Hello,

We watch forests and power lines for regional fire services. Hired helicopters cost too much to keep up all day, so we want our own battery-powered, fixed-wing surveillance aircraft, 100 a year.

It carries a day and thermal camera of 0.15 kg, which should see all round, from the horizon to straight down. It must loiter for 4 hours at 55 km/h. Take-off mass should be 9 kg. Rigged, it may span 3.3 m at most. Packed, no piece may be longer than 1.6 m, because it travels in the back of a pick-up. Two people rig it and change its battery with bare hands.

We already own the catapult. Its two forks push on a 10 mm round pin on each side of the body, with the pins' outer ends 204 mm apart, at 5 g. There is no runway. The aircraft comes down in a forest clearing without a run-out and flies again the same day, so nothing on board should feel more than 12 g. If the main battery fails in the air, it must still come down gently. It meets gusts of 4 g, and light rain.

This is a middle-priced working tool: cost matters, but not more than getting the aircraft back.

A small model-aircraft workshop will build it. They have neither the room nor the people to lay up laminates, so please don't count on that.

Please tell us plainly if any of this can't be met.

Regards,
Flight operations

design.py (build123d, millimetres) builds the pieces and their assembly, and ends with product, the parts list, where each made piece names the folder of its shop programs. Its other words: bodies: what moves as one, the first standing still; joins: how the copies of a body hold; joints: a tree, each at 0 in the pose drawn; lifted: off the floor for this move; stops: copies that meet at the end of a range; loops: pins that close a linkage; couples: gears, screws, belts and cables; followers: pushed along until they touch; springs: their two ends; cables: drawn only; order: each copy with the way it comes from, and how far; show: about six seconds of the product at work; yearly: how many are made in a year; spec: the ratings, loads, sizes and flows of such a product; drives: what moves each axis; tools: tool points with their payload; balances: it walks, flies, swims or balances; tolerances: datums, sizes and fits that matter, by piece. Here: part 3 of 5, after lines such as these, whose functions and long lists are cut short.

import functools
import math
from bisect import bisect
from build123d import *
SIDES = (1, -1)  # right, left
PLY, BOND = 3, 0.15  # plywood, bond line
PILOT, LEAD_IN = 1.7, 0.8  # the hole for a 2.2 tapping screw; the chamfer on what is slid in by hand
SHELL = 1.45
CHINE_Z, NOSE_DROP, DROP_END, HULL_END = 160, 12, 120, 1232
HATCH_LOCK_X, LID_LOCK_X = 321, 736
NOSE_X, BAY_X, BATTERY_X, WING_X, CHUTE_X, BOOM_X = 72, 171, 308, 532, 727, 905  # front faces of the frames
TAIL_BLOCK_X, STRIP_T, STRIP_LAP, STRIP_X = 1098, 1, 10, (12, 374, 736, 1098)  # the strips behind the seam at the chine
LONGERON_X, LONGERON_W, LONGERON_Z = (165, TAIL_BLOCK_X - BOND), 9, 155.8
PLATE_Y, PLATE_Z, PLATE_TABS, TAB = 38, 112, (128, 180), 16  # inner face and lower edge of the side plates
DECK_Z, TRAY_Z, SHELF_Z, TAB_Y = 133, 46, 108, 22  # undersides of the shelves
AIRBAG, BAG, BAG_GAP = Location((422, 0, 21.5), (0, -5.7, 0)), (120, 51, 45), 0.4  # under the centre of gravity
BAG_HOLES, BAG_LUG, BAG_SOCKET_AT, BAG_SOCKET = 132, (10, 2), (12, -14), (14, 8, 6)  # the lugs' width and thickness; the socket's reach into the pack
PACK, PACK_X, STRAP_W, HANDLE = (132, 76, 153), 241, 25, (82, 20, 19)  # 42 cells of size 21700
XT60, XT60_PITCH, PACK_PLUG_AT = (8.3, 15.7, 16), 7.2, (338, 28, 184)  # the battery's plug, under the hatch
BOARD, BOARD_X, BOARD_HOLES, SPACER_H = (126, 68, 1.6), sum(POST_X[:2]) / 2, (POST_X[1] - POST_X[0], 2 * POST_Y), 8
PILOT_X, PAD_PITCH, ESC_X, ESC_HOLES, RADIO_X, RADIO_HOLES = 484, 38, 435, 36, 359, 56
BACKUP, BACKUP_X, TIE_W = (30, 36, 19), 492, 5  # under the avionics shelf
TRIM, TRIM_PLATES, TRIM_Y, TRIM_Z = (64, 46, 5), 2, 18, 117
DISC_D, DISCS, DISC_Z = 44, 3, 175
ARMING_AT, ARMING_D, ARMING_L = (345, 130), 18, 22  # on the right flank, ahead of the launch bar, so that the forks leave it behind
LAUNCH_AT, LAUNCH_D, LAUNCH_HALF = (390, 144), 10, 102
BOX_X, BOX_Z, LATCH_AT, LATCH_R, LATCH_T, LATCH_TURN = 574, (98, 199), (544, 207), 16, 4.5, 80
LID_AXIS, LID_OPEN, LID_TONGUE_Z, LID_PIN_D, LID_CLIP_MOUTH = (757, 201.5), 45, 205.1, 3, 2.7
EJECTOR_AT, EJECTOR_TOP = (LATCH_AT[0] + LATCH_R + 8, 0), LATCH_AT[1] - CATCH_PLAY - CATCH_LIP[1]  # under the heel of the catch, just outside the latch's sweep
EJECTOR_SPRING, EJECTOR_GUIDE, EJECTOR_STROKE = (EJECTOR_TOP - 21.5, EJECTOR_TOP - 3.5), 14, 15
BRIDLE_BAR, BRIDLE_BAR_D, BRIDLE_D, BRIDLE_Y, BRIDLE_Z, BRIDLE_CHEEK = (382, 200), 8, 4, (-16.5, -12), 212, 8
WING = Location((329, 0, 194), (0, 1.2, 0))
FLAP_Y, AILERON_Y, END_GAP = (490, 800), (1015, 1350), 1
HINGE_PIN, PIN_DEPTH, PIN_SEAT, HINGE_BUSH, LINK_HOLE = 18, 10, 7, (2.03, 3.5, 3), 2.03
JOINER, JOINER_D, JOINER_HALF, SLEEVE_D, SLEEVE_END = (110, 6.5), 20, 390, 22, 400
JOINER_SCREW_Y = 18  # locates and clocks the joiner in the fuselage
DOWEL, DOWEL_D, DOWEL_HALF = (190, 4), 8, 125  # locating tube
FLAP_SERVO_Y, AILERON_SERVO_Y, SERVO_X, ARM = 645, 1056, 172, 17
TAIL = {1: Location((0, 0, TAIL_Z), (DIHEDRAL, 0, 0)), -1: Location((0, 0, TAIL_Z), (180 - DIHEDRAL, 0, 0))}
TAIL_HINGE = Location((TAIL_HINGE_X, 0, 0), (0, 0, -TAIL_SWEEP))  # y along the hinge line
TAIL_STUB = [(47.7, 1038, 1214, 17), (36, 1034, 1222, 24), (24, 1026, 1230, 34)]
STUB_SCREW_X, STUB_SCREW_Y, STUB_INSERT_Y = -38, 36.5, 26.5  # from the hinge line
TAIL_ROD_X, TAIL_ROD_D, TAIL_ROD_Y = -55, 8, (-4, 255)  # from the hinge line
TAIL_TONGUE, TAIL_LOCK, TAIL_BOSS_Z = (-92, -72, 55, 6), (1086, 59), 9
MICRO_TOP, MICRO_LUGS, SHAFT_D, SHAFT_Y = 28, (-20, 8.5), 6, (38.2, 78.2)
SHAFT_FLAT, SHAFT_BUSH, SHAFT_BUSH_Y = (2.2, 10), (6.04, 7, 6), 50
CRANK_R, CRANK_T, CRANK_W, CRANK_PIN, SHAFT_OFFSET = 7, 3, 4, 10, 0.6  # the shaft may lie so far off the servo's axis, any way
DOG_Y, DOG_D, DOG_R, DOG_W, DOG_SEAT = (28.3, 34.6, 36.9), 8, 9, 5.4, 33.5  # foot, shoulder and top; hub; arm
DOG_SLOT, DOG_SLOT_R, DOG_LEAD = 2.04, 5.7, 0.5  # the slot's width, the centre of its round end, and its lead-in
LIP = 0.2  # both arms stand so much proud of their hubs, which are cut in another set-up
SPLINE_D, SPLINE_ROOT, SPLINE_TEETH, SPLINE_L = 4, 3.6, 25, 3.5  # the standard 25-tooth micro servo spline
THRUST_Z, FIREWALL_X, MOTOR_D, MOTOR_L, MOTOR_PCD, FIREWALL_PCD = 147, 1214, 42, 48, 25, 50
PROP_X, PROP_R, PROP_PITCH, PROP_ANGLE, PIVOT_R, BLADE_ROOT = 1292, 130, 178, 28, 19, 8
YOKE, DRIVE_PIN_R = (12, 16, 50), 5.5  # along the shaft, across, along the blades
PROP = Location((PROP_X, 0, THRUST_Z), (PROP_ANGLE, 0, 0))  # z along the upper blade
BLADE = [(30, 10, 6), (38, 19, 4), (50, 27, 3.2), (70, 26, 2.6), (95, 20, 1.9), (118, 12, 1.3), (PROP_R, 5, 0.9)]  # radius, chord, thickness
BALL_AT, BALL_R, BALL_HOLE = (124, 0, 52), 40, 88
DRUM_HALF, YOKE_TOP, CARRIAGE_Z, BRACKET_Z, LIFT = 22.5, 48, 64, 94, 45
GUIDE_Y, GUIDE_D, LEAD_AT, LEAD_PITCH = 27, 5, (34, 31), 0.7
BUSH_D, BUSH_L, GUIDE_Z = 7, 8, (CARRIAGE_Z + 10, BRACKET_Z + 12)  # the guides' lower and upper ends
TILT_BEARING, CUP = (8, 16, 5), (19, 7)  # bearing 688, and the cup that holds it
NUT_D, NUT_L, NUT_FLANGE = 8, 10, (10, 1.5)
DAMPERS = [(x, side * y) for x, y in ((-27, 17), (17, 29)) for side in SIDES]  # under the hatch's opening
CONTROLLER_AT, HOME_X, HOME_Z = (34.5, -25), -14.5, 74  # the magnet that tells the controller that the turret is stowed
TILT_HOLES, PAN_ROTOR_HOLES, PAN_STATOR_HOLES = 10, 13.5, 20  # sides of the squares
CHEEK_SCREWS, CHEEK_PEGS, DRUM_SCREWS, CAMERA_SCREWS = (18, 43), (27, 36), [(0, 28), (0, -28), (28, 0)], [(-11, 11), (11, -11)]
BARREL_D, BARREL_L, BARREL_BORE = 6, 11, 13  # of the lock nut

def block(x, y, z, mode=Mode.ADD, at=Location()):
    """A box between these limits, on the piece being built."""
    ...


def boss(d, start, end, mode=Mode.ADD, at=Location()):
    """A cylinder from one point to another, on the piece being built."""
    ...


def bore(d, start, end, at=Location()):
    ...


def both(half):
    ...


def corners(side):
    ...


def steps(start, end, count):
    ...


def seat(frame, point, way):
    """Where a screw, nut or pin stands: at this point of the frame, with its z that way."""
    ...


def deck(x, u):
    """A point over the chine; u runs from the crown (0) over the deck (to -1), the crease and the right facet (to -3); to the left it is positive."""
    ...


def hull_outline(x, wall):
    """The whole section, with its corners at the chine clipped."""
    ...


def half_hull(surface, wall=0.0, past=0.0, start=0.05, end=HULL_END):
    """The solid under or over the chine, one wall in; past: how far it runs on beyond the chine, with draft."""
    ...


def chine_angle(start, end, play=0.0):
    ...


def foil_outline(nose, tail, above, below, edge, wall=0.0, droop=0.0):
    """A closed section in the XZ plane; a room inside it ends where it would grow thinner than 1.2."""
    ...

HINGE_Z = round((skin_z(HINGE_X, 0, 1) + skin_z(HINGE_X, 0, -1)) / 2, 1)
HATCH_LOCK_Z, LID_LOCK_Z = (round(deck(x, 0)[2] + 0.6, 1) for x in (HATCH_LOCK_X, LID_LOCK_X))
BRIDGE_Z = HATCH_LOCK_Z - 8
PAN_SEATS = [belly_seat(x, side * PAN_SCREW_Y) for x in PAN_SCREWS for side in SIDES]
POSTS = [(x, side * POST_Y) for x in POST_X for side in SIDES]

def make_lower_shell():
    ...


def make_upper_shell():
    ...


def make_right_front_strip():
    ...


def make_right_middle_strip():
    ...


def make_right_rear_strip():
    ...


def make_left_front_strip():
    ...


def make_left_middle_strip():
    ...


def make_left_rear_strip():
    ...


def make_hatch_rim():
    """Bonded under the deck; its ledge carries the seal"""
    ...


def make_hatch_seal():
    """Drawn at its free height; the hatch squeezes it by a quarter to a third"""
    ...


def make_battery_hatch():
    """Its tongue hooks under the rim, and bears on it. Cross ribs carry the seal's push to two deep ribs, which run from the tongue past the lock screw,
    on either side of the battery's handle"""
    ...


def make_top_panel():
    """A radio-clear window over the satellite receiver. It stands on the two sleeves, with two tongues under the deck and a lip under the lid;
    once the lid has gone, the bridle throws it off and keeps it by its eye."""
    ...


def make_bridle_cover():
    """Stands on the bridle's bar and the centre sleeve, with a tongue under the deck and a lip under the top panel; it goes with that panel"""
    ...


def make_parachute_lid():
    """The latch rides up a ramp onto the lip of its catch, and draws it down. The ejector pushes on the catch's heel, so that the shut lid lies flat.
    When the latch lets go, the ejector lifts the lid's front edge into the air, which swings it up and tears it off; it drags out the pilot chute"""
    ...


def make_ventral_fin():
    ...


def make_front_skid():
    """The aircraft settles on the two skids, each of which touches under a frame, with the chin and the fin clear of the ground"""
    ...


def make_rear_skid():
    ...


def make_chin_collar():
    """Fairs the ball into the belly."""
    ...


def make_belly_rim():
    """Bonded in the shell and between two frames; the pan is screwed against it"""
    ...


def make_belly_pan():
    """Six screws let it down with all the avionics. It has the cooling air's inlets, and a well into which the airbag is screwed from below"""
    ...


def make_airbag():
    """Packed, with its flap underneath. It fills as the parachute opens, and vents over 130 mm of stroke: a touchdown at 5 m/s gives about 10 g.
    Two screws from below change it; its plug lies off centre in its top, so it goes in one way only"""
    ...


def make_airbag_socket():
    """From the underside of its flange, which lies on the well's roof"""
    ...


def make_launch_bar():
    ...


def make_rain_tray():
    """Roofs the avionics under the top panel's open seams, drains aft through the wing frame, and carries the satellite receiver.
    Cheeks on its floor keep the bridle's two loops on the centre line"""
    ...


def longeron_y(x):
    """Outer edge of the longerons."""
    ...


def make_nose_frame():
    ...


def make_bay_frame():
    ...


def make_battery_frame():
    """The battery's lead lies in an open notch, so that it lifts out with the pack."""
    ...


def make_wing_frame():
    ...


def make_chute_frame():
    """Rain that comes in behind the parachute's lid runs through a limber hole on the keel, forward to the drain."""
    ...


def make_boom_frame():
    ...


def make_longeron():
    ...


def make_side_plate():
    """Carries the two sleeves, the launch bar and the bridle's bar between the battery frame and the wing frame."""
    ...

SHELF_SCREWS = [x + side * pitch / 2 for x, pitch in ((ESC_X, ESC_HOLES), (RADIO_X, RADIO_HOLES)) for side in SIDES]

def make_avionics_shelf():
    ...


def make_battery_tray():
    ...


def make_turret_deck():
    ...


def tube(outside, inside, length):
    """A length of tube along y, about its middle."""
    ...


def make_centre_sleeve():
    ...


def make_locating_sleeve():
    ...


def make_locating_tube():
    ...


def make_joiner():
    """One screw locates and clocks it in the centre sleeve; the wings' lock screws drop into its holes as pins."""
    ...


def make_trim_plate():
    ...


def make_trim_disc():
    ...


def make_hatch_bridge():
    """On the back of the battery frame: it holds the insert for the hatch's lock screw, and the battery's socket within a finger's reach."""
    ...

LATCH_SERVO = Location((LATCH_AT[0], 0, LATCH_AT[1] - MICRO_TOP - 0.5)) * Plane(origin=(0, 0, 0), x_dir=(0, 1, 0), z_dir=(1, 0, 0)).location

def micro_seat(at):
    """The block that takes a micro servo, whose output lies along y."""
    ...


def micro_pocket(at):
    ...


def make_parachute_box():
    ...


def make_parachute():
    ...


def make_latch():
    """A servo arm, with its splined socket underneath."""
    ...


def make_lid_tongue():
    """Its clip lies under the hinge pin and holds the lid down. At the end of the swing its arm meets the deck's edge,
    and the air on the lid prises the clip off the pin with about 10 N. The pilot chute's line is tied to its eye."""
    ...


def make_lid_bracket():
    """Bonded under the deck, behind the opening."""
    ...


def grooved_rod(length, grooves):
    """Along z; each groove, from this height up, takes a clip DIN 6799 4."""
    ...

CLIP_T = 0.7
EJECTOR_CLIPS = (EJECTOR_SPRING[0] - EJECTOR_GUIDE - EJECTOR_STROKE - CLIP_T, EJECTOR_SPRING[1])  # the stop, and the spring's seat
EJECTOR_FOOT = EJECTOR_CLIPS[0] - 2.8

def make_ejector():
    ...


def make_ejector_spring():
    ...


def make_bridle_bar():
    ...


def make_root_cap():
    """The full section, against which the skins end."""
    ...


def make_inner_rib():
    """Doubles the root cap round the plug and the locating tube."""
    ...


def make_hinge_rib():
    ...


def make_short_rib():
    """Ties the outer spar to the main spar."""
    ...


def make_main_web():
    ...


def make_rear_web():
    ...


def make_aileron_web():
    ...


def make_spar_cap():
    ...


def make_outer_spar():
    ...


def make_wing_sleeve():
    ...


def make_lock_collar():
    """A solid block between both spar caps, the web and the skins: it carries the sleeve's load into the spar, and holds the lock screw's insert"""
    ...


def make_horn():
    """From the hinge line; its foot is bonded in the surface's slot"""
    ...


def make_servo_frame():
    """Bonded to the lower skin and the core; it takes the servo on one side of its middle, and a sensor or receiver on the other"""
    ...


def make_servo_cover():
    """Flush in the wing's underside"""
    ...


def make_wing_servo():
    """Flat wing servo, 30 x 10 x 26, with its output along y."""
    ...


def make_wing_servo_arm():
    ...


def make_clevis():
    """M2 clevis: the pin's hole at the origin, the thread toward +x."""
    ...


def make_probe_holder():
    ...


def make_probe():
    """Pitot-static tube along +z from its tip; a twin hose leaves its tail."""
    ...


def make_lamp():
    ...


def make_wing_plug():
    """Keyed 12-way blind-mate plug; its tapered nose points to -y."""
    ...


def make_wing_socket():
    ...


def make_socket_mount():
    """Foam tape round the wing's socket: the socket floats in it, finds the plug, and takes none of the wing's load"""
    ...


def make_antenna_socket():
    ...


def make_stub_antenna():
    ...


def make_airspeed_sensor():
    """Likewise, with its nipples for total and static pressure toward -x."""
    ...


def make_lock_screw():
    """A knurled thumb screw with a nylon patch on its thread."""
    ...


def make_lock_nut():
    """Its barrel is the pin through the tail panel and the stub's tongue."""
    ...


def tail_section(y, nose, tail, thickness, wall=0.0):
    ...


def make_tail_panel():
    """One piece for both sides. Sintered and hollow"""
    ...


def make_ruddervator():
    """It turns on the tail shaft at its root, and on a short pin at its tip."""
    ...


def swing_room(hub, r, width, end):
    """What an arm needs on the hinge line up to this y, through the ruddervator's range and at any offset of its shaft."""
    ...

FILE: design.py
@functools.cache
def make_right_tail_stub():
    """Slid along the tail rod onto the facet, and held by one screw that the panel covers; its tongue takes the panel's lock."""
    x, y = TAIL_LOCK
    front, back, reach, thick = TAIL_TONGUE
    with BuildPart() as room:
        add(Solid.make_loft([tail_section(at - 1.5, *rest, 1.4) for at, *rest in TAIL_STUB]))
        block((front - 2, TAIL_ROD_X + 6), (0, 60), both(20), Mode.SUBTRACT, TAIL_HINGE)
        block((STUB_SCREW_X - 5, STUB_SCREW_X + 5), (0, 60), both(20), Mode.SUBTRACT, TAIL_HINGE)
        block((-5, 100), (0, 80), both(20), Mode.SUBTRACT, TAIL_HINGE)
    with BuildPart() as tongue:
        block((front, back), (25, reach), both(thick / 2))
        chamfer(tongue.faces().sort_by(Axis.Y)[-1].edges(), LEAD_IN)
    with BuildPart() as stub:
        add(Solid.make_loft([tail_section(*row) for row in TAIL_STUB]))
        add(room.part, mode=Mode.SUBTRACT)
        add(TAIL_HINGE * tongue.part)
        add(TAIL[1].inverse() * half_hull(deck, -0.1, 25, 1010, HULL_END + 10), mode=Mode.SUBTRACT)
        bore(BARREL_D + 0.3, (x, y, -20), (x, y, 20))
        for at, d in ((TAIL_ROD_X, TAIL_ROD_D + 0.3), (STUB_SCREW_X, 3.6), (0, SHAFT_D + 2 * (LIP + SHAFT_OFFSET) + 0.2)):
            bore(d, (at, 0, 0), (at, 60, 0), TAIL_HINGE)
        bore(6.2, (STUB_SCREW_X, STUB_SCREW_Y, 0), (STUB_SCREW_X, 60, 0), TAIL_HINGE)
        add(swing_room(DOG_D + 2 * LIP, DOG_R - DOG_W / 2, DOG_W, DOG_Y[2] + 0.7), mode=Mode.SUBTRACT)
        add(swing_room(SHAFT_D + 2 * LIP, CRANK_R, CRANK_W, SHAFT_Y[0] + CRANK_T + 1.5), mode=Mode.SUBTRACT)
        block((-CRANK_R - CRANK_W / 2 - SHAFT_OFFSET - 0.2, 0), (0, 60), both(CRANK_W / 2 + SHAFT_OFFSET + 0.2), Mode.SUBTRACT, TAIL_HINGE)  # the crank comes in by this slot
    return stub.part


def make_left_tail_stub():
    with BuildPart() as stub:
        add(make_right_tail_stub())
        mirror(about=Plane.XY, mode=Mode.REPLACE)
    return stub.part


FIREWALL_HOLES = [(y, THRUST_Z + z) for y, z in corners(FIREWALL_PCD / math.sqrt(2))]
MOTOR_HOLES = [(side * MOTOR_PCD / 2, 0) for side in SIDES] + [(0, side * MOTOR_PCD / 2) for side in SIDES]


def make_tail_block():
    """Sockets for the tail rods, seats for the servos and the ring for the firewall, on one spine; it takes the longerons' ends, and backs the seam"""
    front, ring = TAIL_BLOCK_X, FIREWALL_X - 7
    with BuildPart() as spine:
        block((front, front + 3), both(50), (100, 200))
        bore(26, (front - 1, -14, 135), (front + 4, -14, 135))
        bore(26, (front - 1, 14, 135), (front + 4, 14, 135))
        block((ring, FIREWALL_X), both(50), (100, 200))
        bore(42, (ring - 1, 0, THRUST_Z), (FIREWALL_X + 1, 0, THRUST_Z))
        block((front, ring + 1), both(1.2), (150, 200))
        block((ring - 26, ring + 2), both(2), (140, 169), Mode.SUBTRACT)
        bore(18, (1124, -2, 171), (1124, 2, 171))
        for side in SIDES:
            boss(TAIL_ROD_D + 4, (TAIL_ROD_X, TAIL_ROD_Y[0] - 6, 0), (TAIL_ROD_X, 40, 0), at=TAIL[side] * TAIL_HINGE)
            micro_seat(TAIL[side] * TAIL_HINGE)
            boss(9, (STUB_SCREW_X, STUB_INSERT_Y - 7, 0), (STUB_SCREW_X, 40, 0), at=TAIL[side] * TAIL_HINGE)
            block((TAIL_ROD_X, MICRO_LUGS[0] - 2), (STUB_INSERT_Y - 7, MICRO_TOP - 5), both(1.5), at=TAIL[side] * TAIL_HINGE)
        block((1143, 1166), both(8), (158, 163))
        for side in SIDES:
            block((front - 20, front + 1), (side * (longeron_y(front) - LONGERON_W), side * (longeron_y(front) - 0.8)), (LONGERON_Z - 4, LONGERON_Z - BOND))
        add(Solid.make_loft([hull_outline(x, SHELL + BOND) for x in steps(front - 25, HULL_END, 5)]), mode=Mode.INTERSECT)
        add([rail := chine_angle(front + 1, ring + 1, 0.05), rail.mirror(Plane.XZ)])
        for side in SIDES:
            block((MICRO_LUGS[0] - 2.7, MICRO_LUGS[1] + 2.7), (MICRO_TOP - 5, 45), both(5.4), Mode.SUBTRACT, TAIL[side] * TAIL_HINGE)
            bore(TAIL_ROD_D + 0.2, (TAIL_ROD_X, TAIL_ROD_Y[0] - 0.5, 0), (TAIL_ROD_X, 41, 0), TAIL[side] * TAIL_HINGE)
            micro_pocket(TAIL[side] * TAIL_HINGE)
            bore(4, (STUB_SCREW_X, STUB_INSERT_Y - 8, 0), (STUB_SCREW_X, 41, 0), TAIL[side] * TAIL_HINGE)
        for y, z in FIREWALL_HOLES:
            bore(4, (ring - 1, y, z), (FIREWALL_X, y, z))
    return spine.part


def make_micro_servo():
    """8 mm servo, with its output along y."""
    with BuildPart() as case:
        block((-17.5, 6), (MICRO_TOP - 17, MICRO_TOP), both(4))
        block((MICRO_LUGS[0] - 2.2, MICRO_LUGS[1] + 2.2), (MICRO_TOP - 5, MICRO_TOP - 3.5), both(4))
        for x in MICRO_LUGS:
            bore(2.4, (x, MICRO_TOP - 6, 0), (x, MICRO_TOP, 0))
        bore(4.1, (0, MICRO_TOP - 6, 0), (0, MICRO_TOP, 0))
    return case.part


def spline_points(play=0.0):
    turns = [math.pi * k / SPLINE_TEETH for k in range(2 * SPLINE_TEETH)]
    return [(r * math.cos(turn), r * math.sin(turn)) for turn, r in zip(turns, ((SPLINE_D + play) / 2, (SPLINE_ROOT + play) / 2) * SPLINE_TEETH)]


def make_micro_output():
    """The servo's splined output, tapped M2."""
    with BuildPart() as output:
        boss(SPLINE_D, (0, MICRO_TOP - 5.9, 0), (0, MICRO_TOP, 0))
        with BuildSketch(Plane(origin=(0, MICRO_TOP, 0), x_dir=(1, 0, 0), z_dir=(0, 1, 0))):
            Polygon(*spline_points(), align=None)
        extrude(amount=SPLINE_L)
        bore(2, (0, MICRO_TOP - 2, 0), (0, MICRO_TOP + SPLINE_L, 0))
    return output.part


def make_tail_rod():
    return tube(TAIL_ROD_D, TAIL_ROD_D - 2, TAIL_ROD_Y[1] - TAIL_ROD_Y[0])


def arm_face(hub, r, width, y):
    """A hub with an arm that points forward to r, across the hinge line at y."""
    with BuildSketch(Plane.XZ.offset(-y)) as arm:
        Circle(hub / 2)
        with Locations((-r / 2, 0)):
            SlotOverall(r, width)
        fillet(arm.vertices().filter_by(lambda v: -hub / 2 < v.X < -hub / 4 and abs(math.hypot(v.X, v.Y) - hub / 2) < 0.01), 2.2)
    return arm.sketch


def crank_face():
    return arm_face(SHAFT_D + 2 * LIP, CRANK_R + CRANK_W / 2, CRANK_W, SHAFT_Y[0] + CRANK_T)


def make_tail_shaft():
    """Along y. The pin of its crank lies along the axis, and passes through the dog's slot; its flat keys it in the ruddervator, where it is bonded"""
    with BuildPart() as shaft:
        boss(SHAFT_D, (0, SHAFT_Y[0], 0), (0, SHAFT_Y[1], 0))
        chamfer(shaft.edges().filter_by(GeomType.CIRCLE).sort_by(Axis.Y)[-1], 0.3)
        extrude(crank_face(), amount=CRANK_T)
        block((SHAFT_FLAT[0], SHAFT_D), (SHAFT_Y[1] - SHAFT_FLAT[1], SHAFT_Y[1]), both(SHAFT_D), Mode.SUBTRACT)
        bore(1.98, (-CRANK_R, SHAFT_Y[0], 0), (-CRANK_R, SHAFT_Y[0] + CRANK_T, 0))
    return shaft.part


def dog_head():
    return arm_face(DOG_D + 2 * LIP, DOG_R, DOG_W, DOG_Y[2])


def make_drive_dog():
    """It stays screwed to the servo's spline. The crank's pin slides in its slot, in and out and along the axis: an offset of the shaft only shifts
    the neutral point, which the autopilot trims, and the ruddervator's end play leaves the pin in the slot"""
    foot, shoulder, top = DOG_Y
    with BuildPart() as dog:
        extrude(dog_head(), amount=top - shoulder)
        boss(DOG_D, (0, foot, 0), (0, shoulder, 0))
        for d, floor in ((4.2, DOG_SEAT), (2.2, foot)):
            bore(d, (0, floor, 0), (0, top, 0))
        for grow, depth, taper in ((0, top - shoulder, 0), (DOG_LEAD, DOG_LEAD, 45)):
            with BuildSketch(Plane.XZ.offset(-top)):
                with Locations((-DOG_SLOT_R - DOG_R / 2, 0)):
                    SlotCenterToCenter(DOG_R, DOG_SLOT + 2 * grow)
            extrude(amount=depth, taper=taper, mode=Mode.SUBTRACT)
        with BuildSketch(Plane(origin=(0, foot, 0), x_dir=(1, 0, 0), z_dir=(0, 1, 0))):
            Polygon(*spline_points(0.02), align=None)
        extrude(amount=MICRO_TOP + SPLINE_L - foot, mode=Mode.SUBTRACT)
    return dog.part


# ================================================================ propeller drive
def make_firewall():
    """Along z, from the face that lies on the tail block. Air passes between its arms"""
    with BuildPart() as firewall:
        with BuildSketch():
            Circle(16.5)
            for turn in (45, -45):
                SlotCenterToCenter(FIREWALL_PCD, 8.4, rotation=turn)
            Circle(5, mode=Mode.SUBTRACT)
            with Locations(MOTOR_HOLES + corners(FIREWALL_PCD / math.sqrt(2))):
                Circle(1.7, mode=Mode.SUBTRACT)
        extrude(amount=3)
    return firewall.part


def make_motor_stator():
    """Outrunner 4250, along z from its mounting face."""
    with BuildPart() as stator:
        with BuildSketch(Plane.XZ):
            Polygon((2.55, 0), (18, 0), (MOTOR_D / 2, 3), (MOTOR_D / 2, 9), (17.5, 9), (17.5, 40), (2.55, 40), align=None)
        revolve(axis=Axis.Z)
        for x, y in MOTOR_HOLES:
            bore(3, (x, y, 0), (x, y, 6))
    return stator.part


def make_motor_rotor():
    with BuildPart() as rotor:
        with BuildSketch(Plane.XZ):
            Polygon((0, -1.5), (4, -1.5), (4, -0.1), (2.5, -0.1), (2.5, 40.1), (17.9, 40.1), (17.9, 9.5), (MOTOR_D / 2, 9.5), (MOTOR_D / 2, 42),
                    (14, MOTOR_L), (2.5, MOTOR_L), (2.5, MOTOR_L + 15), (0, MOTOR_L + 15), align=None)
        revolve(axis=Axis.Z)
        with PolarLocations(12, 6):
            with Locations((0, 0, 45)):
                Cylinder(2.5, 10, mode=Mode.SUBTRACT)
        block((2, 3), both(3), (MOTOR_L + 2, MOTOR_L + 15), Mode.SUBTRACT)
    return rotor.part


ADAPTER_X = FIREWALL_X + 3 + MOTOR_L
ADAPTER_D, ADAPTER_L, STUD_L = 16, PROP_X - 6 - ADAPTER_X, 25
SPINNER, SPINNER_BORE, SPINNER_BAR_Z = [(7, 12), (5.5, 22), (2, 27)], 16, 20.5


def make_prop_adapter():
    """Along z from the motor's face: a hub with a set screw, a shoulder for the yoke, and a stud with a left-hand M6 thread."""
    with BuildPart() as adapter:
        with BuildSketch(Plane.XZ):
            r, end = ADAPTER_D / 2, ADAPTER_L + STUD_L
            Polygon((2.51, 0), (r - 0.3, 0), (r, 0.3), (r, ADAPTER_L - 0.3), (r - 0.3, ADAPTER_L), (3, ADAPTER_L), (3, end - 0.6), (2.4, end),
                    (0, end), (0, 17.4), (2.4, 16.5), (2.4, 16), (2.51, 16), align=None)
        revolve(axis=Axis.Z)
        bore(4, (0, 0, 8), (9, 0, 8))
        bore(1.98, (-DRIVE_PIN_R, 0, ADAPTER_L - 3.5), (-DRIVE_PIN_R, 0, ADAPTER_L))
    return adapter.part


def make_prop_yoke():
    """x along the shaft, z along the blades. Each blade folds aft between the floor and the end of its slot."""
    slot = BLADE_ROOT / 2 + 0.1
    with BuildPart() as yoke:
        with BuildSketch(Plane.YZ):
            RectangleRounded(*YOKE[1:], 3)
            Circle(3.05, mode=Mode.SUBTRACT)
        extrude(amount=YOKE[0] / 2, both=True)
        with BuildSketch(Plane.YZ.offset(0.05 - slot)):
            with Locations([(0, side * (PIVOT_R - slot + 0.05 + 10)) for side in SIDES]):
                RectangleRounded(2 * slot, 20, 1.5)
        extrude(amount=12, mode=Mode.SUBTRACT)
        for side in SIDES:
            bore(3.1, (0, -9, side * PIVOT_R), (0, 9, side * PIVOT_R))
        bore(2.3, (-YOKE[0], 0, DRIVE_PIN_R), (YOKE[0], 0, DRIVE_PIN_R))
    return yoke.part


def make_blade():
    """A right-handed folding blade; it turns clockwise seen from behind."""
    def section(r, chord, thickness):
        twist = min(math.degrees(math.atan(PROP_PITCH / (2 * math.pi * r))), 36)
        wire = foil_outline(-0.45 * chord, 0.55 * chord, 1.4 * thickness, 0.6 * thickness, 0.15)
        return Location((0, 0, r), (0, 0, twist - 90)) * Rot(90, 0, 0) * wire
    with BuildPart() as blade:
        with BuildSketch(Plane.XZ):
            with Locations((0, PIVOT_R)):
                Circle(BLADE_ROOT / 2)
                Rectangle(BLADE_ROOT, BLADE[0][0] - PIVOT_R + 1, align=(Align.CENTER, Align.MIN))
        extrude(amount=BLADE_ROOT / 2, both=True)
        chamfer(blade.edges().filter_by(lambda e: abs(e.center().Y) > 1 and e.center().Z < BLADE[0][0]), 1.2)
        add(Solid.make_loft([section(*row) for row in BLADE]))
        bore(3.1, (0, -5, PIVOT_R), (0, 5, PIVOT_R))
    return blade.part


def make_spinner_nut():
    """M6 left-hand, with a cross hole for a tommy bar."""
    with BuildPart() as nut:
        with BuildSketch(Plane.XZ):
            Polygon((3, 0), (6.7, 0), (7, 0.3), *SPINNER, (0, SPINNER[-1][1]), (0, SPINNER_BORE), (3, SPINNER_BORE), align=None)
        revolve(axis=Axis.Z)
        bore(3, (-8, 0, SPINNER_BAR_Z), (8, 0, SPINNER_BAR_Z))
    return nut.part


# ================================================================ turret, of which only the tip of the ball shows
CHEEK_Y, TILT_FACE = DRUM_HALF + 0.5, 34

DRUM_LID_D, LID_FACE, LID_BACK, AXLE_Y, AXLE_D = 62.8, 2.2 - DRUM_HALF, 4 - DRUM_HALF, -DRUM_HALF - 1, TILT_BEARING[0] + 0.005  # the middle of k6


def turret_body():
    with BuildPart() as body:
        with BuildSketch(Plane.XZ):
            with BuildLine():
                RadiusArc((0, -BALL_R), (BALL_R, 0), -BALL_R)
                Polyline((BALL_R, 0), (BALL_R, YOKE_TOP - 2), (BALL_R - 2, YOKE_TOP), (0, YOKE_TOP), (0, -BALL_R))
            make_face()
        revolve(axis=Axis.Z)
        for side in SIDES:
            block(both(12), (side * (CHEEK_Y - 1), side * 34), (17, 45.5), Mode.SUBTRACT)  # lightens the cheek, and leads the wires
    return body.part


def make_turret_yoke():
    with BuildPart() as yoke:
        add(turret_body())
        block(both(50), (-50, -CHEEK_Y), both(50), Mode.SUBTRACT)
        block(both(50), both(CHEEK_Y), (-50, 20), Mode.SUBTRACT)
        bore(2 * BALL_R + 1.4, (0, -CHEEK_Y, 0), (0, CHEEK_Y, 0))
        bore(30, (0, 0, 0), (0, TILT_FACE, 0))
        block(both(3), (-CHEEK_Y, 33), (10, 45.5), Mode.SUBTRACT)
        bore(9, (0, 0, 40), (0, 0, 50))
        for u, v in corners(TILT_HOLES):
            bore(2.3, (u, 30, v), (u, 45, v))
            bore(4.4, (u, TILT_FACE + 2, v), (u, 45, v))
        for x, y in corners(PAN_ROTOR_HOLES):
            bore(2.8, (x, y, 30), (x, y, 50))
            bore(5, (x, y, 30), (x, y, YOKE_TOP - 4))
        for side in SIDES:
            for (x, z), d, depth in ((CHEEK_SCREWS, PILOT, 9), (CHEEK_PEGS, 3.2, 4)):
                bore(d, (side * x, -CHEEK_Y, z), (side * x, depth - CHEEK_Y, z))
        with BuildSketch(Plane.XZ.offset(CHEEK_Y)):
            with Locations(CHEEK_PEGS):
                SlotOverall(4.4, 3.3)  # one peg locates, the other only clocks
        extrude(amount=-4, mode=Mode.SUBTRACT)
    return yoke.part


def make_turret_cheek():
    with BuildPart() as cheek:
        add(turret_body())
        block(both(50), (-CHEEK_Y, 50), both(50), Mode.SUBTRACT)
        bore(CUP[0] + 0.3, (0, -CHEEK_Y, 0), (0, -CHEEK_Y - CUP[1] - 0.2, 0))
        bore(13, (0, -CHEEK_Y, 0), (0, -36.5, 0))
        block(both(3), (-36.5, -CHEEK_Y - 7), (0, 12), Mode.SUBTRACT)
        block(both(3), (-34, -CHEEK_Y - 7), (0, 20), Mode.SUBTRACT)
        for side in SIDES:
            (x, z), (u, v) = CHEEK_SCREWS, CHEEK_PEGS
            bore(2.8, (side * x, -CHEEK_Y, z), (side * x, -45, z))
            bore(5, (side * x, -CHEEK_Y - 2, z), (side * x, -45, z))
            boss(3, (side * u, -CHEEK_Y - 1, v), (side * u, 3 - CHEEK_Y, v))
    return cheek.part


def make_camera_drum():
    with BuildPart() as room:
        Sphere(BALL_R - 1.5)
        block((-31, 50), (-50, DRUM_HALF - 2), both(50), Mode.INTERSECT)
        for x, z in DRUM_SCREWS:
            boss(6, (x, -DRUM_HALF + 4, z), (x, -8, z), Mode.SUBTRACT)
            boss(8, (x * 1.16, -DRUM_HALF + 4, z * 1.16), (x * 1.16, -8, z * 1.16), Mode.SUBTRACT)
    with BuildPart() as drum:
        Sphere(BALL_R)
        block((-34.5, 50), both(DRUM_HALF), both(50), Mode.INTERSECT)
        add(room.part, mode=Mode.SUBTRACT)
        bore(DRUM_LID_D + 0.4, (0, -DRUM_HALF, 0), (0, LID_BACK, 0))
        bore(37.2, (-40, 0, 0), (-33, 0, 0))
        bore(34, (-40, 0, 0), (-30, 0, 0))
        for x, z in DRUM_SCREWS:
            bore(PILOT, (x, -DRUM_HALF, z), (x, -10, z))
        for x, z in corners(TILT_HOLES):
            bore(2.3, (x, 15, z), (x, 30, z))
    return drum.part


def make_drum_lid():
    """Carries the camera and spreads its heat; the camera's wires pass its hollow axle, which is k6 in the bearing."""
    with BuildPart() as lid:
        boss(DRUM_LID_D, (0, LID_FACE, 0), (0, LID_BACK, 0))
        boss(10, (0, AXLE_Y, 0), (0, LID_FACE, 0))
        boss(AXLE_D, (0, AXLE_Y - TILT_BEARING[2], 0), (0, AXLE_Y, 0))
        chamfer(lid.edges().sort_by(Axis.Y)[0], 0.4)
        bore(5, (0, -40, 0), (0, 0, 0))
        for x, z in DRUM_SCREWS + CAMERA_SCREWS:
            bore(2.5, (x, -DRUM_HALF, z), (x, 0, z))
    return lid.part


def make_bearing_cup():
    """Along z from its mouth. The bearing floats in its H7 bore; it is bonded into the cheek in place, with the drum running true."""
    with BuildPart() as cup:
        Cylinder(CUP[0] / 2, CUP[1], align=(Align.CENTER, Align.CENTER, Align.MIN))
        bore(TILT_BEARING[1], (0, 0, 0), (0, 0, CUP[1] - 1))
        chamfer(cup.faces().sort_by(Axis.Z)[0].inner_wires()[0].edges(), 0.3)
        bore(13, (0, 0, 0), (0, 0, CUP[1]))
    return cup.part


def make_camera_window():
    with BuildPart() as window:
        Cylinder(18.5, 1.5, align=(Align.CENTER, Align.CENTER, Align.MIN))
    return window.part


def make_camera():
    """Day and thermal cores in one housing, looking toward -x."""
    with BuildPart() as camera:
        block((-17, 19), (LID_BACK, 16), both(18))
        fillet(camera.edges().filter_by(Axis.Y), 2)
        for side in SIDES:
            boss(14, (-24, 0, side * 8), (-17, 0, side * 8))
        for x, z in CAMERA_SCREWS:
            bore(2, (x, LID_BACK, z), (x, LID_BACK + 5, z))
    return camera.part


def motor_half(d, height, way, holes, thread):
    """The stator or the rotor of a gimbal motor, along z from its mounting face."""
    with BuildPart() as half:
        Cylinder(d / 2, height, align=(Align.CENTER, Align.CENTER, Align.MIN))
        chamfer(half.edges().sort_by(Axis.Z)[0], 0.8)
        Hole(way / 2)
        for x, y in corners(holes):
            bore(thread, (x, y, 0), (x, y, 4.5))
    return half.part


def make_tilt_stator():
    with BuildPart() as stator:
        add(motor_half(26, 5.5, 5.1, TILT_HOLES, 2))
    return stator.part


def make_tilt_rotor():
    with BuildPart() as rotor:
        add(motor_half(26, 5.9, 3, TILT_HOLES, 2))
        boss(5, (0, 0, 5), (0, 0, 11))
    return rotor.part


def make_pan_stator():
    with BuildPart() as stator:
        add(motor_half(35, 7.9, 10.1, PAN_STATOR_HOLES, 2.5))
        bore(13.1, (0, 0, 0), (0, 0, 2.1))
    return stator.part


def make_pan_rotor():
    """Its hollow shaft runs in the stator's bearings."""
    with BuildPart() as rotor:
        add(motor_half(35, 8, 7.05, PAN_ROTOR_HOLES, 2.5))
        boss(10, (0, 0, 7), (0, 0, 14))
        boss(13, (0, 0, 14), (0, 0, 15.5))
        bore(7.05, (0, 0, 0), (0, 0, 16))
    return rotor.part


def make_slip_ring():
    with BuildPart() as capsule:
        boss(12.5, (0, 0, 0), (0, 0, 15))
        bore(7.1, (0, 0, 0), (0, 0, 8))
    return capsule.part


def make_slip_ring_rotor():
    with BuildPart() as rotor:
        boss(7, (0, 0, -8), (0, 0, 7.9))
    return rotor.part


def make_carriage():
    """From its underside, on the pan motor. Rods and nut are bonded in with the bracket as the jig."""
    with BuildPart() as carriage:
        with BuildSketch():
            Circle(19)
            SlotCenterToCenter(2 * GUIDE_Y, 12, rotation=90)
            Polygon((0, 0), (16, 0), (LEAD_AT[0] + 4, LEAD_AT[1] - 4), (LEAD_AT[0], LEAD_AT[1] + 5), (0, GUIDE_Y + 5), align=None)
        extrude(amount=4)
        for at, outside, inside in [((0, side * GUIDE_Y), 11, GUIDE_D + 0.25) for side in SIDES] + [(LEAD_AT, 12, NUT_D + 0.25)]:
            boss(outside, (*at, 0), (*at, 10))
            bore(inside, (*at, 0), (*at, 10))
        boss(8.5, (HOME_X, 0, 0), (HOME_X, 0, HOME_Z - CARRIAGE_Z))
        bore(6.2, (HOME_X, 0, HOME_Z - CARRIAGE_Z - 3), (HOME_X, 0, HOME_Z))
        bore(12.75, (0, 0, 0), (0, 0, 4))
        bore(5, (0, -15.5, 0), (0, -15.5, 4))
        for x, y in corners(PAN_STATOR_HOLES):
            bore(2.8, (x, y, 0), (x, y, 4))
    return carriage.part


def make_lift_bracket():
    """From its underside, on the dampers; with its motor it lifts out through the hatch. Each guide has a bush at either end, bonded in on the rod."""
    with BuildPart() as bracket:
        with BuildSketch() as plan:
            (x0, y0), (x1, y1) = DAMPERS[0], DAMPERS[2]
            Polygon((x0 - 6, -y0 - 5), (-4, -y1 - 5.5), (x1 + 5.5, -y1 - 5.5), (x1 + 5.5, 10), (LEAD_AT[0] + 9, LEAD_AT[1] - 9), (LEAD_AT[0] + 9, LEAD_AT[1] + 9),
                    (x1 + 9, LEAD_AT[1] + 9), (-4, y1 + 5.5), (x0 - 6, y0 + 5), align=None)
            fillet(plan.vertices(), 4)
            with Locations((3, 0)):
                RectangleRounded(28, 38, 8, mode=Mode.SUBTRACT)
            with Locations(DAMPERS):
                Circle(1.7, mode=Mode.SUBTRACT)
            with Locations(LEAD_AT):
                Circle(3, mode=Mode.SUBTRACT)
                with GridLocations(0, 11, 1, 2):
                    Circle(1.15, mode=Mode.SUBTRACT)
        extrude(amount=3)
        low, high = (z - BRACKET_Z for z in GUIDE_Z)
        for side in SIDES:
            boss(11, (0, side * GUIDE_Y, low), (0, side * GUIDE_Y, high))
            bore(GUIDE_D + 0.8, (0, side * GUIDE_Y, low), (0, side * GUIDE_Y, high))
            for z in (low, high - BUSH_L):
                bore(BUSH_D + 0.2, (0, side * GUIDE_Y, z), (0, side * GUIDE_Y, z + BUSH_L))
    return bracket.part


CLIP_Z = GUIDE_Z[1] + LIFT - CARRIAGE_Z
GUIDE_L = CLIP_Z + 3


def make_guide_rod():
    return grooved_rod(GUIDE_L, [CLIP_Z])


def make_lift_nut():
    """M4; its flange lies under the carriage."""
    with BuildPart() as nut:
        with BuildSketch(Plane.XZ):
            r, rim, thick = NUT_D / 2, NUT_FLANGE[0] / 2, NUT_FLANGE[1]
            Polygon((2, -thick), (rim, -thick), (rim, 0), (r, 0), (r, NUT_L - 0.4), (r - 0.4, NUT_L), (2, NUT_L), align=None)
        revolve(axis=Axis.Z)
    return nut.part


def make_lift_motor():
    with BuildPart() as motor:
        boss(16, (0, 0, 0), (0, 0, 38))
        bore(3.1, (0, 0, 0), (0, 0, 6))
        for side in SIDES:
            bore(2, (0, side * 5.5, 0), (0, side * 5.5, 4.5))
    return motor.part


def make_lead_screw():
    with BuildPart() as screw:
        boss(4, (0, 0, -82), (0, 0, -0.1))
        boss(3, (0, 0, -1), (0, 0, 5.9))
    return screw.part


def make_damper():
    with BuildPart() as damper:
        boss(10, (0, 0, 0), (0, 0, 10))
        for start in (0, 6):
            bore(3, (0, 0, start), (0, 0, start + 4))
    return damper.part


# ================================================================ electrics
def module(length, width, height, holes=0):
    """A cased unit standing on z = 0, with two M3 holes this far apart in its foot."""
    with BuildPart() as case:
        Box(length, width, height, align=(Align.CENTER, Align.CENTER, Align.MIN))
        fillet(case.edges().filter_by(Axis.Z), min(width / 8, 4))
        for side in SIDES if holes else ():
            bore(3, (side * holes / 2, 0, 0), (side * holes / 2, 0, 6))
    return case.part


def finned(length, width, height, holes):
    with BuildPart() as case:
        add(module(length, width, height, holes))
        with Locations((0, 0, height)):
            with GridLocations(0, 5, 1, width // 5 - 1):
                Box(length, 3, 8, mode=Mode.SUBTRACT)
    return case.part


def make_battery():
    long, wide, high = HANDLE
    with BuildPart() as pack:
        add(module(*PACK))
        with BuildSketch(Plane.XZ):
            with Locations((0, PACK[2])):
                RectangleRounded(long, 2 * high, 9)
                RectangleRounded(long - 5, 2 * high - 5, 6.5, mode=Mode.SUBTRACT)
        extrude(amount=wide / 2, both=True)
    return pack.part


def make_battery_socket():
    """From its mouth, which faces up."""
    with BuildPart() as socket:
        block(both(XT60[0] / 2), both(XT60[1] / 2), (-XT60[2], 0))
        block(both(3.2), both(6.9), (-8, 0), Mode.SUBTRACT)
    return socket.part


def make_battery_plug():
    with BuildPart() as plug:
        block(both(XT60[0] / 2), both(XT60[1] / 2), (0, XT60[2]))
        block(both(3.2), both(6.9), (-8, 0))
    return plug.part


def make_battery_strap():
    with BuildPart() as strap:
        with BuildSketch(Plane.YZ):
            with Locations((0, (PACK[2] + PLY) / 2)):
                RectangleRounded(PACK[1] + 3, PACK[2] + PLY + 3, 1.5)
                Rectangle(PACK[1], PACK[2] + PLY, mode=Mode.SUBTRACT)
        extrude(amount=STRAP_W / 2, both=True)
    return strap.part


def make_power_board():
    with BuildPart() as board:
        with BuildSketch():
            RectangleRounded(*BOARD[:2], 3)
            with GridLocations(*BOARD_HOLES, 2, 2):
                Circle(1.6, mode=Mode.SUBTRACT)
        extrude(amount=BOARD[2])
    return board.part


def make_board_spacer():
    with BuildPart() as spacer:
        with BuildSketch():
            RegularPolygon(2.75, 6, major_radius=False)
        extrude(amount=SPACER_H)
        boss(3, (0, 0, -8), (0, 0, 0))
        bore(3, (0, 0, SPACER_H - 5.5), (0, 0, SPACER_H))
    return spacer.part


def make_autopilot():
    with BuildPart() as autopilot:
        add(module(54, 40, 16))
        block((17, 28), both(17), (8, 17), Mode.SUBTRACT)  # the servo header
    return autopilot.part


def make_damping_pad():
    return module(14, 36, 4)


def make_satellite_receiver():
    with BuildPart() as receiver:
        add(module(42, 42, 8))
        block(both(12.5), both(12.5), (8, 12))
    return receiver.part


def make_motor_controller():
    return finned(78, 36, 20, ESC_HOLES)


def make_radio():
    return finned(68, 46, 22, RADIO_HOLES)


def make_backup_battery():
    return module(*BACKUP)


def make_backup_strap():
    """Round the backup battery and through the avionics shelf."""
    with BuildPart() as strap:
        with BuildSketch():
            with Locations(((BACKUP[2] + PLY) / 2, 0)):
                RectangleRounded(BACKUP[2] + PLY + 2, BACKUP[1] + 2, 1)
                Rectangle(BACKUP[2] + PLY, BACKUP[1], mode=Mode.SUBTRACT)
        extrude(amount=TIE_W / 2, both=True)
    return strap.part


def make_turret_controller():
    return module(24, 40, 9)


def make_home_switch():
    return module(12, 8, 5)


def make_arming_socket():
    """Along z from the back of its flange."""
    with BuildPart() as socket:
        boss(ARMING_D, (0, 0, -ARMING_L), (0, 0, 0))
        boss(ARMING_D + 6, (0, 0, 0), (0, 0, 1.5))
        block(both(7.5), both(4), (-8, 2), Mode.SUBTRACT)
    return socket.part


def make_arming_plug():
    with BuildPart() as plug:
        block(both(7.5), both(4), (-8, 8))
        fillet(plug.edges().group_by(Axis.Z)[-1], 2)
    return plug.part


# ================================================================ standard parts
def screw(d, length, head, height, socket=0.0):
    with BuildPart() as part:
        boss(d, (0, 0, -length), (0, 0, 0))
        boss(head, (0, 0, 0), (0, 0, height))
        fillet(part.edges().sort_by(Axis.Z)[-1], height * (0.1 if socket else 0.5))
        if socket:
            with BuildSketch(Plane.XY.offset(height)):
                RegularPolygon(socket / 2, 6, major_radius=False)
            extrude(amount=-height / 2, mode=Mode.SUBTRACT)
    return part.part


def cap_screw(d, length):
    """ISO 4762."""
    head, socket = {2: (3.8, 1.5), 2.5: (4.5, 2), 3: (5.5, 2.5), 4: (7, 3)}[d]
    return screw(d, length, head, d, socket)


def hexagon_nut(d, flats, height):
    with BuildPart() as nut:
        with BuildSketch():
            RegularPolygon(flats / 2, 6, major_radius=False)
            Circle(d / 2, mode=Mode.SUBTRACT)
        extrude(amount=height)
    return nut.part


def button_screw(length):
    """ISO 7380 M3."""
    with BuildPart() as part:
        add(screw(3, length, 5.7, 1.65))
        with BuildSketch(Plane.XY.offset(1.65)):
            RegularPolygon(1, 6, major_radius=False)
        extrude(amount=-1, mode=Mode.SUBTRACT)
    return part.part


def make_disc_bolt():
    """ISO 4017 M5 x 40."""
    with BuildPart() as bolt:
        add(hexagon_nut(5, 8, 3.5))
        boss(5, (0, 0, -40), (0, 0, 3.5))
    return bolt.part


def make_disc_nut():
    """DIN 466 M5."""
    with BuildPart() as nut:
        add([ring(10, 5, 0, 6.5), ring(20, 5, 6.5, 11.5)])
    return nut.part


def locknut(d):
    """ISO 10511."""
    flats, height, total = {3: (5.5, 2.4, 4), 4: (7, 3.2, 5)}[d]
    with BuildPart() as nut:
        add(hexagon_nut(d, flats, height))
        boss(flats - 0.4, (0, 0, height), (0, 0, total))
        bore(d, (0, 0, 0), (0, 0, total))
    return nut.part


def ring(outside, inside, start, end):
    """A washer, spacer, insert, pin or bearing ring along z."""
    with BuildPart() as part:
        boss(outside, (0, 0, start), (0, 0, end))
        if inside:
            bore(inside, (0, 0, start), (0, 0, end))
    return part.part


def make_e_clip():
    """DIN 6799, for a groove of 4."""
    with BuildPart() as clip:
        add(ring(9, 4, 0, CLIP_T))
        block((0, 5), both(1.7), (0, CLIP_T), Mode.SUBTRACT)
    return clip.part


# ================================================================ where things stand
HERE, UP, DOWN, AFT, FORE, RIGHT, LEFT = Location(), (0, 0, 1), (0, 0, -1), (1, 0, 0), (-1, 0, 0), (0, 1, 0), (0, -1, 0)
ABOUT_X, ABOUT_Z = ({1: HERE, -1: Rot(*turn)} for turn in ((180, 0, 0), (0, 0, 180)))  # turns a right-hand piece over for the left
HINGES = {side: TAIL[side] * TAIL_HINGE for side in SIDES}
MICROS = [HINGES[1], HINGES[-1], LATCH_SERVO]
SERVOS = [(side, y) for side in SIDES for y in (FLAP_SERVO_Y, AILERON_SERVO_Y)]
SHAFT = Location((FIREWALL_X + 3, 0, THRUST_Z), (0, 90, 0))
HUB = PROP * Location((ADAPTER_X - PROP_X, 0, 0), (0, 90, 0))
BLADES = [PROP, PROP * Rot(180, 0, 0)]
SHELF_TOP, BOARD_Z, DECK_TOP = SHELF_Z + PLY, SHELF_Z + PLY + SPACER_H, DECK_Z + PLY - BALL_AT[2]
BAG_ROOF = AIRBAG * Pos(*BAG_SOCKET_AT, BAG[2] + BAG_GAP + 1.4)
LINK_Z, DISC_X = HINGE_Z - ARM, NOSE_X + PLY + 3.5
HINGE_ENDS = [(side, y, way) for side in SIDES for span in (FLAP_Y, AILERON_Y) for y, way in zip(span, SIDES)]


def on_wing(side, x, y, z):
    return WING * Pos(x, side * y, z)


if __name__ == "__main__":
    inner_rib, hinge_rib, short_rib, aileron_web, drive_dog = make_inner_rib(), make_hinge_rib(), make_short_rib(), make_aileron_web(), make_drive_dog()
    longeron, side_plate, root_cap, main_web, rear_web = make_longeron(), make_side_plate(), make_root_cap(), make_main_web(), make_rear_web()
    spar_cap, outer_spar, wing_sleeve, lock_collar = make_spar_cap(), make_outer_spar(), make_wing_sleeve(), make_lock_collar()
    servo_frame, servo_cover, wing_servo, servo_arm = make_servo_frame(), make_servo_cover(), make_wing_servo(), make_wing_servo_arm()
    horn, clevis, probe_holder, probe, airspeed_sensor = make_horn(), make_clevis(), make_probe_holder(), make_probe(), make_airspeed_sensor()
    lamp, wing_plug, wing_socket, antenna_socket, stub_antenna = make_lamp(), make_wing_plug(), make_wing_socket(), make_antenna_socket(), make_stub_antenna()
    tail_panel, ruddervator, tail_rod, tail_shaft = make_tail_panel(), make_ruddervator(), make_tail_rod(), make_tail_shaft()
    micro_servo, micro_output, blade, guide_rod, damper = make_micro_servo(), make_micro_output(), make_blade(), make_guide_rod(), make_damper()
    lock_screw, lock_nut, e_clip, socket_mount, damping_pad = make_lock_screw(), make_lock_nut(), make_e_clip(), make_socket_mount(), make_damping_pad()
    m2x6, m25x8, m3x6, m3x8, m3x16, m3x22 = (cap_screw(*size) for size in ((2, 6), (2.5, 8), (3, 6), (3, 8), (3, 16), (3, 22)))
    tapping, m3_nut, m4_nut, m4_washer = screw(2.2, 6.5, 4.2, 1.8), locknut(3), locknut(4), ring(9, 4.3, 0, 0.8)
    trim_plate, trim_disc, m4x20, bush = make_trim_plate(), make_trim_disc(), cap_screw(4, 20), ring(BUSH_D, GUIDE_D + 0.06, 0, BUSH_L)
    hinge_bush, shaft_bush = (ring(outside, inside, 0, length) for inside, outside, length in (HINGE_BUSH, SHAFT_BUSH))
    pan_screw, m5_washer, collar_insert, crank_pin = button_screw(6), ring(10, 5.3, 0, 1), ring(5, 4, -5, 0), ring(2, 0, 0, CRANK_PIN)
    m3_insert, m4_insert, spacer = ring(4, 3, -4, 0), ring(5, 4, -6, 0), make_board_spacer()
    hinge_pin, short_pin, pushrod, m2_nut = ring(2, 0, 0, HINGE_PIN), ring(2, 0, 0, 6), ring(2, 0, -30, 0), hexagon_nut(2, 4, 1.6)

    assembly = Compound(children=[
        # ---- fuselage
        HERE * make_lower_shell(),  # Lower shell-1
        HERE * make_upper_shell(),  # Upper shell-1
        HERE * make_right_front_strip(),  # Right front strip-1
        HERE * make_left_front_strip(),  # Left front strip-1
        HERE * make_right_middle_strip(),  # Right middle strip-1
        HERE * make_left_middle_strip(),  # Left middle strip-1
        HERE * make_right_rear_strip(),  # Right rear strip-1
        HERE * make_left_rear_strip(),  # Left rear strip-1
        HERE * make_battery_hatch(),  # Battery hatch-1
        HERE * make_hatch_rim(),  # Hatch rim-1
        HERE * make_hatch_seal(),  # Hatch seal-1
        HERE * make_top_panel(),  # Top panel-1
        HERE * make_bridle_cover(),  # Bridle cover-1
        HERE * make_ventral_fin(),  # Ventral fin-1
        HERE * make_chin_collar(),  # Chin collar-1
        HERE * make_front_skid(),  # Front skid-1
        HERE * make_rear_skid(),  # Rear skid-1
        HERE * make_belly_rim(),  # Belly rim-1
        *[at * Pos(0, 0, -1.7) * m3_insert for at in PAN_SEATS],  # Rim insert
        HERE * make_belly_pan(),  # Belly pan-1
        *[at * Pos(0, 0, 0.2) * pan_screw for at in PAN_SEATS],  # Belly screw, thread lock
        *[Pos(x, y, SHELF_Z) * m3_insert for x, y in POSTS],  # Post insert
        AIRBAG * make_airbag(),  # Airbag-1
        *[seat(AIRBAG, (side * BAG_HOLES / 2, 0, BAG_LUG[1]), DOWN) * m3_insert for side in SIDES],  # Airbag insert
        *[seat(AIRBAG, (side * BAG_HOLES / 2, 0, 0), DOWN) * pan_screw for side in SIDES],  # Airbag screw, nylon patch
        BAG_ROOF * make_airbag_socket(),  # Airbag socket-1
        Pos(NOSE_X, 0, 0) * make_nose_frame(),  # Nose frame-1
        Pos(BAY_X, 0, 0) * make_bay_frame(),  # Bay frame-1
        Pos(BATTERY_X, 0, 0) * make_battery_frame(),  # Battery frame-1
        Pos(WING_X, 0, 0) * make_wing_frame(),  # Wing frame-1
        Pos(CHUTE_X, 0, 0) * make_chute_frame(),  # Chute frame-1
        Pos(BOOM_X, 0, 0) * make_boom_frame(),  # Boom frame-1
        *[Pos(0, 0, LONGERON_Z + PLY / 2) * ABOUT_X[side] * longeron for side in SIDES],  # Longeron
        *[Pos(0, side * (PLATE_Y + PLY / 2), 0) * side_plate for side in SIDES],  # Side plate
        Pos(0, 0, SHELF_Z) * make_avionics_shelf(),  # Avionics shelf-1
        HERE * make_rain_tray(),  # Rain tray-1
        Pos(0, 0, TRAY_Z) * make_battery_tray(),  # Battery tray-1
        Pos(BALL_AT[0], 0, DECK_Z) * make_turret_deck(),  # Turret deck-1
        on_wing(1, JOINER[0], 0, JOINER[1]) * make_centre_sleeve(),  # Centre sleeve-1
        on_wing(1, JOINER[0], 0, JOINER[1]) * make_joiner(),  # Joiner-1
        on_wing(1, JOINER[0], JOINER_SCREW_Y, JOINER[1] + SLEEVE_D / 2) * button_screw(4),  # Joiner screw, thread lock-1
        on_wing(1, DOWEL[0], 0, DOWEL[1]) * make_locating_sleeve(),  # Locating sleeve-1
        on_wing(1, DOWEL[0], 0, DOWEL[1]) * make_locating_tube(),  # Locating tube-1
        HERE * make_hatch_bridge(),  # Hatch bridge-1
        Pos(HATCH_LOCK_X, 0, BRIDGE_Z) * m4_insert,  # Lock insert-1
        Pos(HATCH_LOCK_X, 0, HATCH_LOCK_Z) * lock_screw,  # Cover lock screw, thread lock-1
        Pos(LAUNCH_AT[0], 0, LAUNCH_AT[1]) * make_launch_bar(),  # Launch bar-1
        *[Pos(NOSE_X - (k + 1) * TRIM[2], 0, TRIM_Z) * trim_plate for k in range(TRIM_PLATES)],  # Trim plate
        *[seat(HERE, (NOSE_X + PLY + 0.8, side * TRIM_Y, TRIM_Z), AFT) * m4x20 for side in SIDES],  # Trim screw
        *[seat(HERE, (NOSE_X + PLY, side * TRIM_Y, TRIM_Z), AFT) * m4_washer for side in SIDES],  # Trim washer
        *[seat(HERE, (NOSE_X - TRIM_PLATES * TRIM[2], side * TRIM_Y, TRIM_Z), FORE) * m4_nut for side in SIDES],  # Trim nut
        seat(HERE, (NOSE_X - 1, 0, DISC_Z), FORE) * make_disc_bolt(),  # Disc bolt-1
        *[seat(HERE, (x, 0, DISC_Z), AFT) * m5_washer for x in (NOSE_X - 1, NOSE_X + PLY)],  # Disc washer
        seat(HERE, (NOSE_X + PLY + 1, 0, DISC_Z), AFT) * hexagon_nut(5, 8, 2.5),  # Disc bolt nut, thread lock-1
        *[Pos(DISC_X + k * TRIM[2], 0, DISC_Z) * trim_disc for k in range(DISCS)],  # Trim disc
        seat(HERE, (DISC_X + DISCS * TRIM[2], 0, DISC_Z), AFT) * ring(10, 5.3, 0, 0.5),  # Disc spring washer-1
        seat(HERE, (DISC_X + DISCS * TRIM[2] + 0.5, 0, DISC_Z), AFT) * make_disc_nut(),  # Disc nut-1
        # ---- parachute
        HERE * make_parachute_box(),  # Parachute box-1
        Pos(0, 0, BOX_Z[0] + 1) * make_parachute(),  # Parachute-1
        Pos(BRIDLE_BAR[0], 0, BRIDLE_BAR[1]) * make_bridle_bar(),  # Bridle bar-1
        Pos(LATCH_AT[0], 0, LATCH_AT[1]) * make_latch(),  # Latch-1
        Pos(LATCH_AT[0], 0, LATCH_AT[1] + LATCH_T) * m2x6,  # Latch screw, thread lock-1
        HERE * make_parachute_lid(),  # Parachute lid-1
        HERE * make_lid_tongue(),  # Lid tongue-1
        HERE * make_lid_bracket(),  # Lid bracket-1
        seat(HERE, (LID_AXIS[0], -10, LID_AXIS[1]), RIGHT) * ring(LID_PIN_D, 0, 0, 20),  # Lid pin-1
        Pos(LID_LOCK_X, 0, LID_TONGUE_Z) * m4_insert,  # Lock insert-2
        Pos(LID_LOCK_X, 0, LID_LOCK_Z) * lock_screw,  # Cover lock screw, thread lock-2
        Pos(*EJECTOR_AT, EJECTOR_FOOT) * make_ejector(),  # Ejector-1
        *[Location((*EJECTOR_AT, z), (0, 0, 90)) * e_clip for z in EJECTOR_CLIPS],  # Ejector clip
        Pos(*EJECTOR_AT, EJECTOR_SPRING[0]) * make_ejector_spring(),  # Ejector spring-1
        # ---- electrics
        Pos(PACK_X, 0, TRAY_Z + PLY) * make_battery(),  # Battery-1
        Pos(PACK_X, 0, TRAY_Z) * make_battery_strap(),  # Battery strap-1
        Pos(*PACK_PLUG_AT) * make_battery_socket(),  # Battery socket-1
        Pos(*PACK_PLUG_AT) * make_battery_plug(),  # Battery plug-1
        Pos(BOARD_X, 0, BOARD_Z) * make_power_board(),  # Power board-1
        *[Pos(x, y, SHELF_TOP) * spacer for x, y in POSTS[:4]],  # Board spacer
        *[Pos(x, y, BOARD_Z + BOARD[2]) * m3x6 for x, y in POSTS[:4]],  # Board screw, thread lock
        Location((ESC_X, 0, SHELF_Z), (180, 0, 0)) * make_motor_controller(),  # Motor controller-1
        Location((RADIO_X, 0, SHELF_Z), (180, 0, 0)) * make_radio(),  # Radio-1
        *[Pos(x, y, SHELF_TOP) * m3x8 for x, y in [(x, 0) for x in SHELF_SCREWS] + POSTS[4:]],  # Shelf screw, thread lock
        *[Pos(PILOT_X + side * PAD_PITCH / 2, 0, SHELF_TOP) * damping_pad for side in SIDES],  # Damping pad
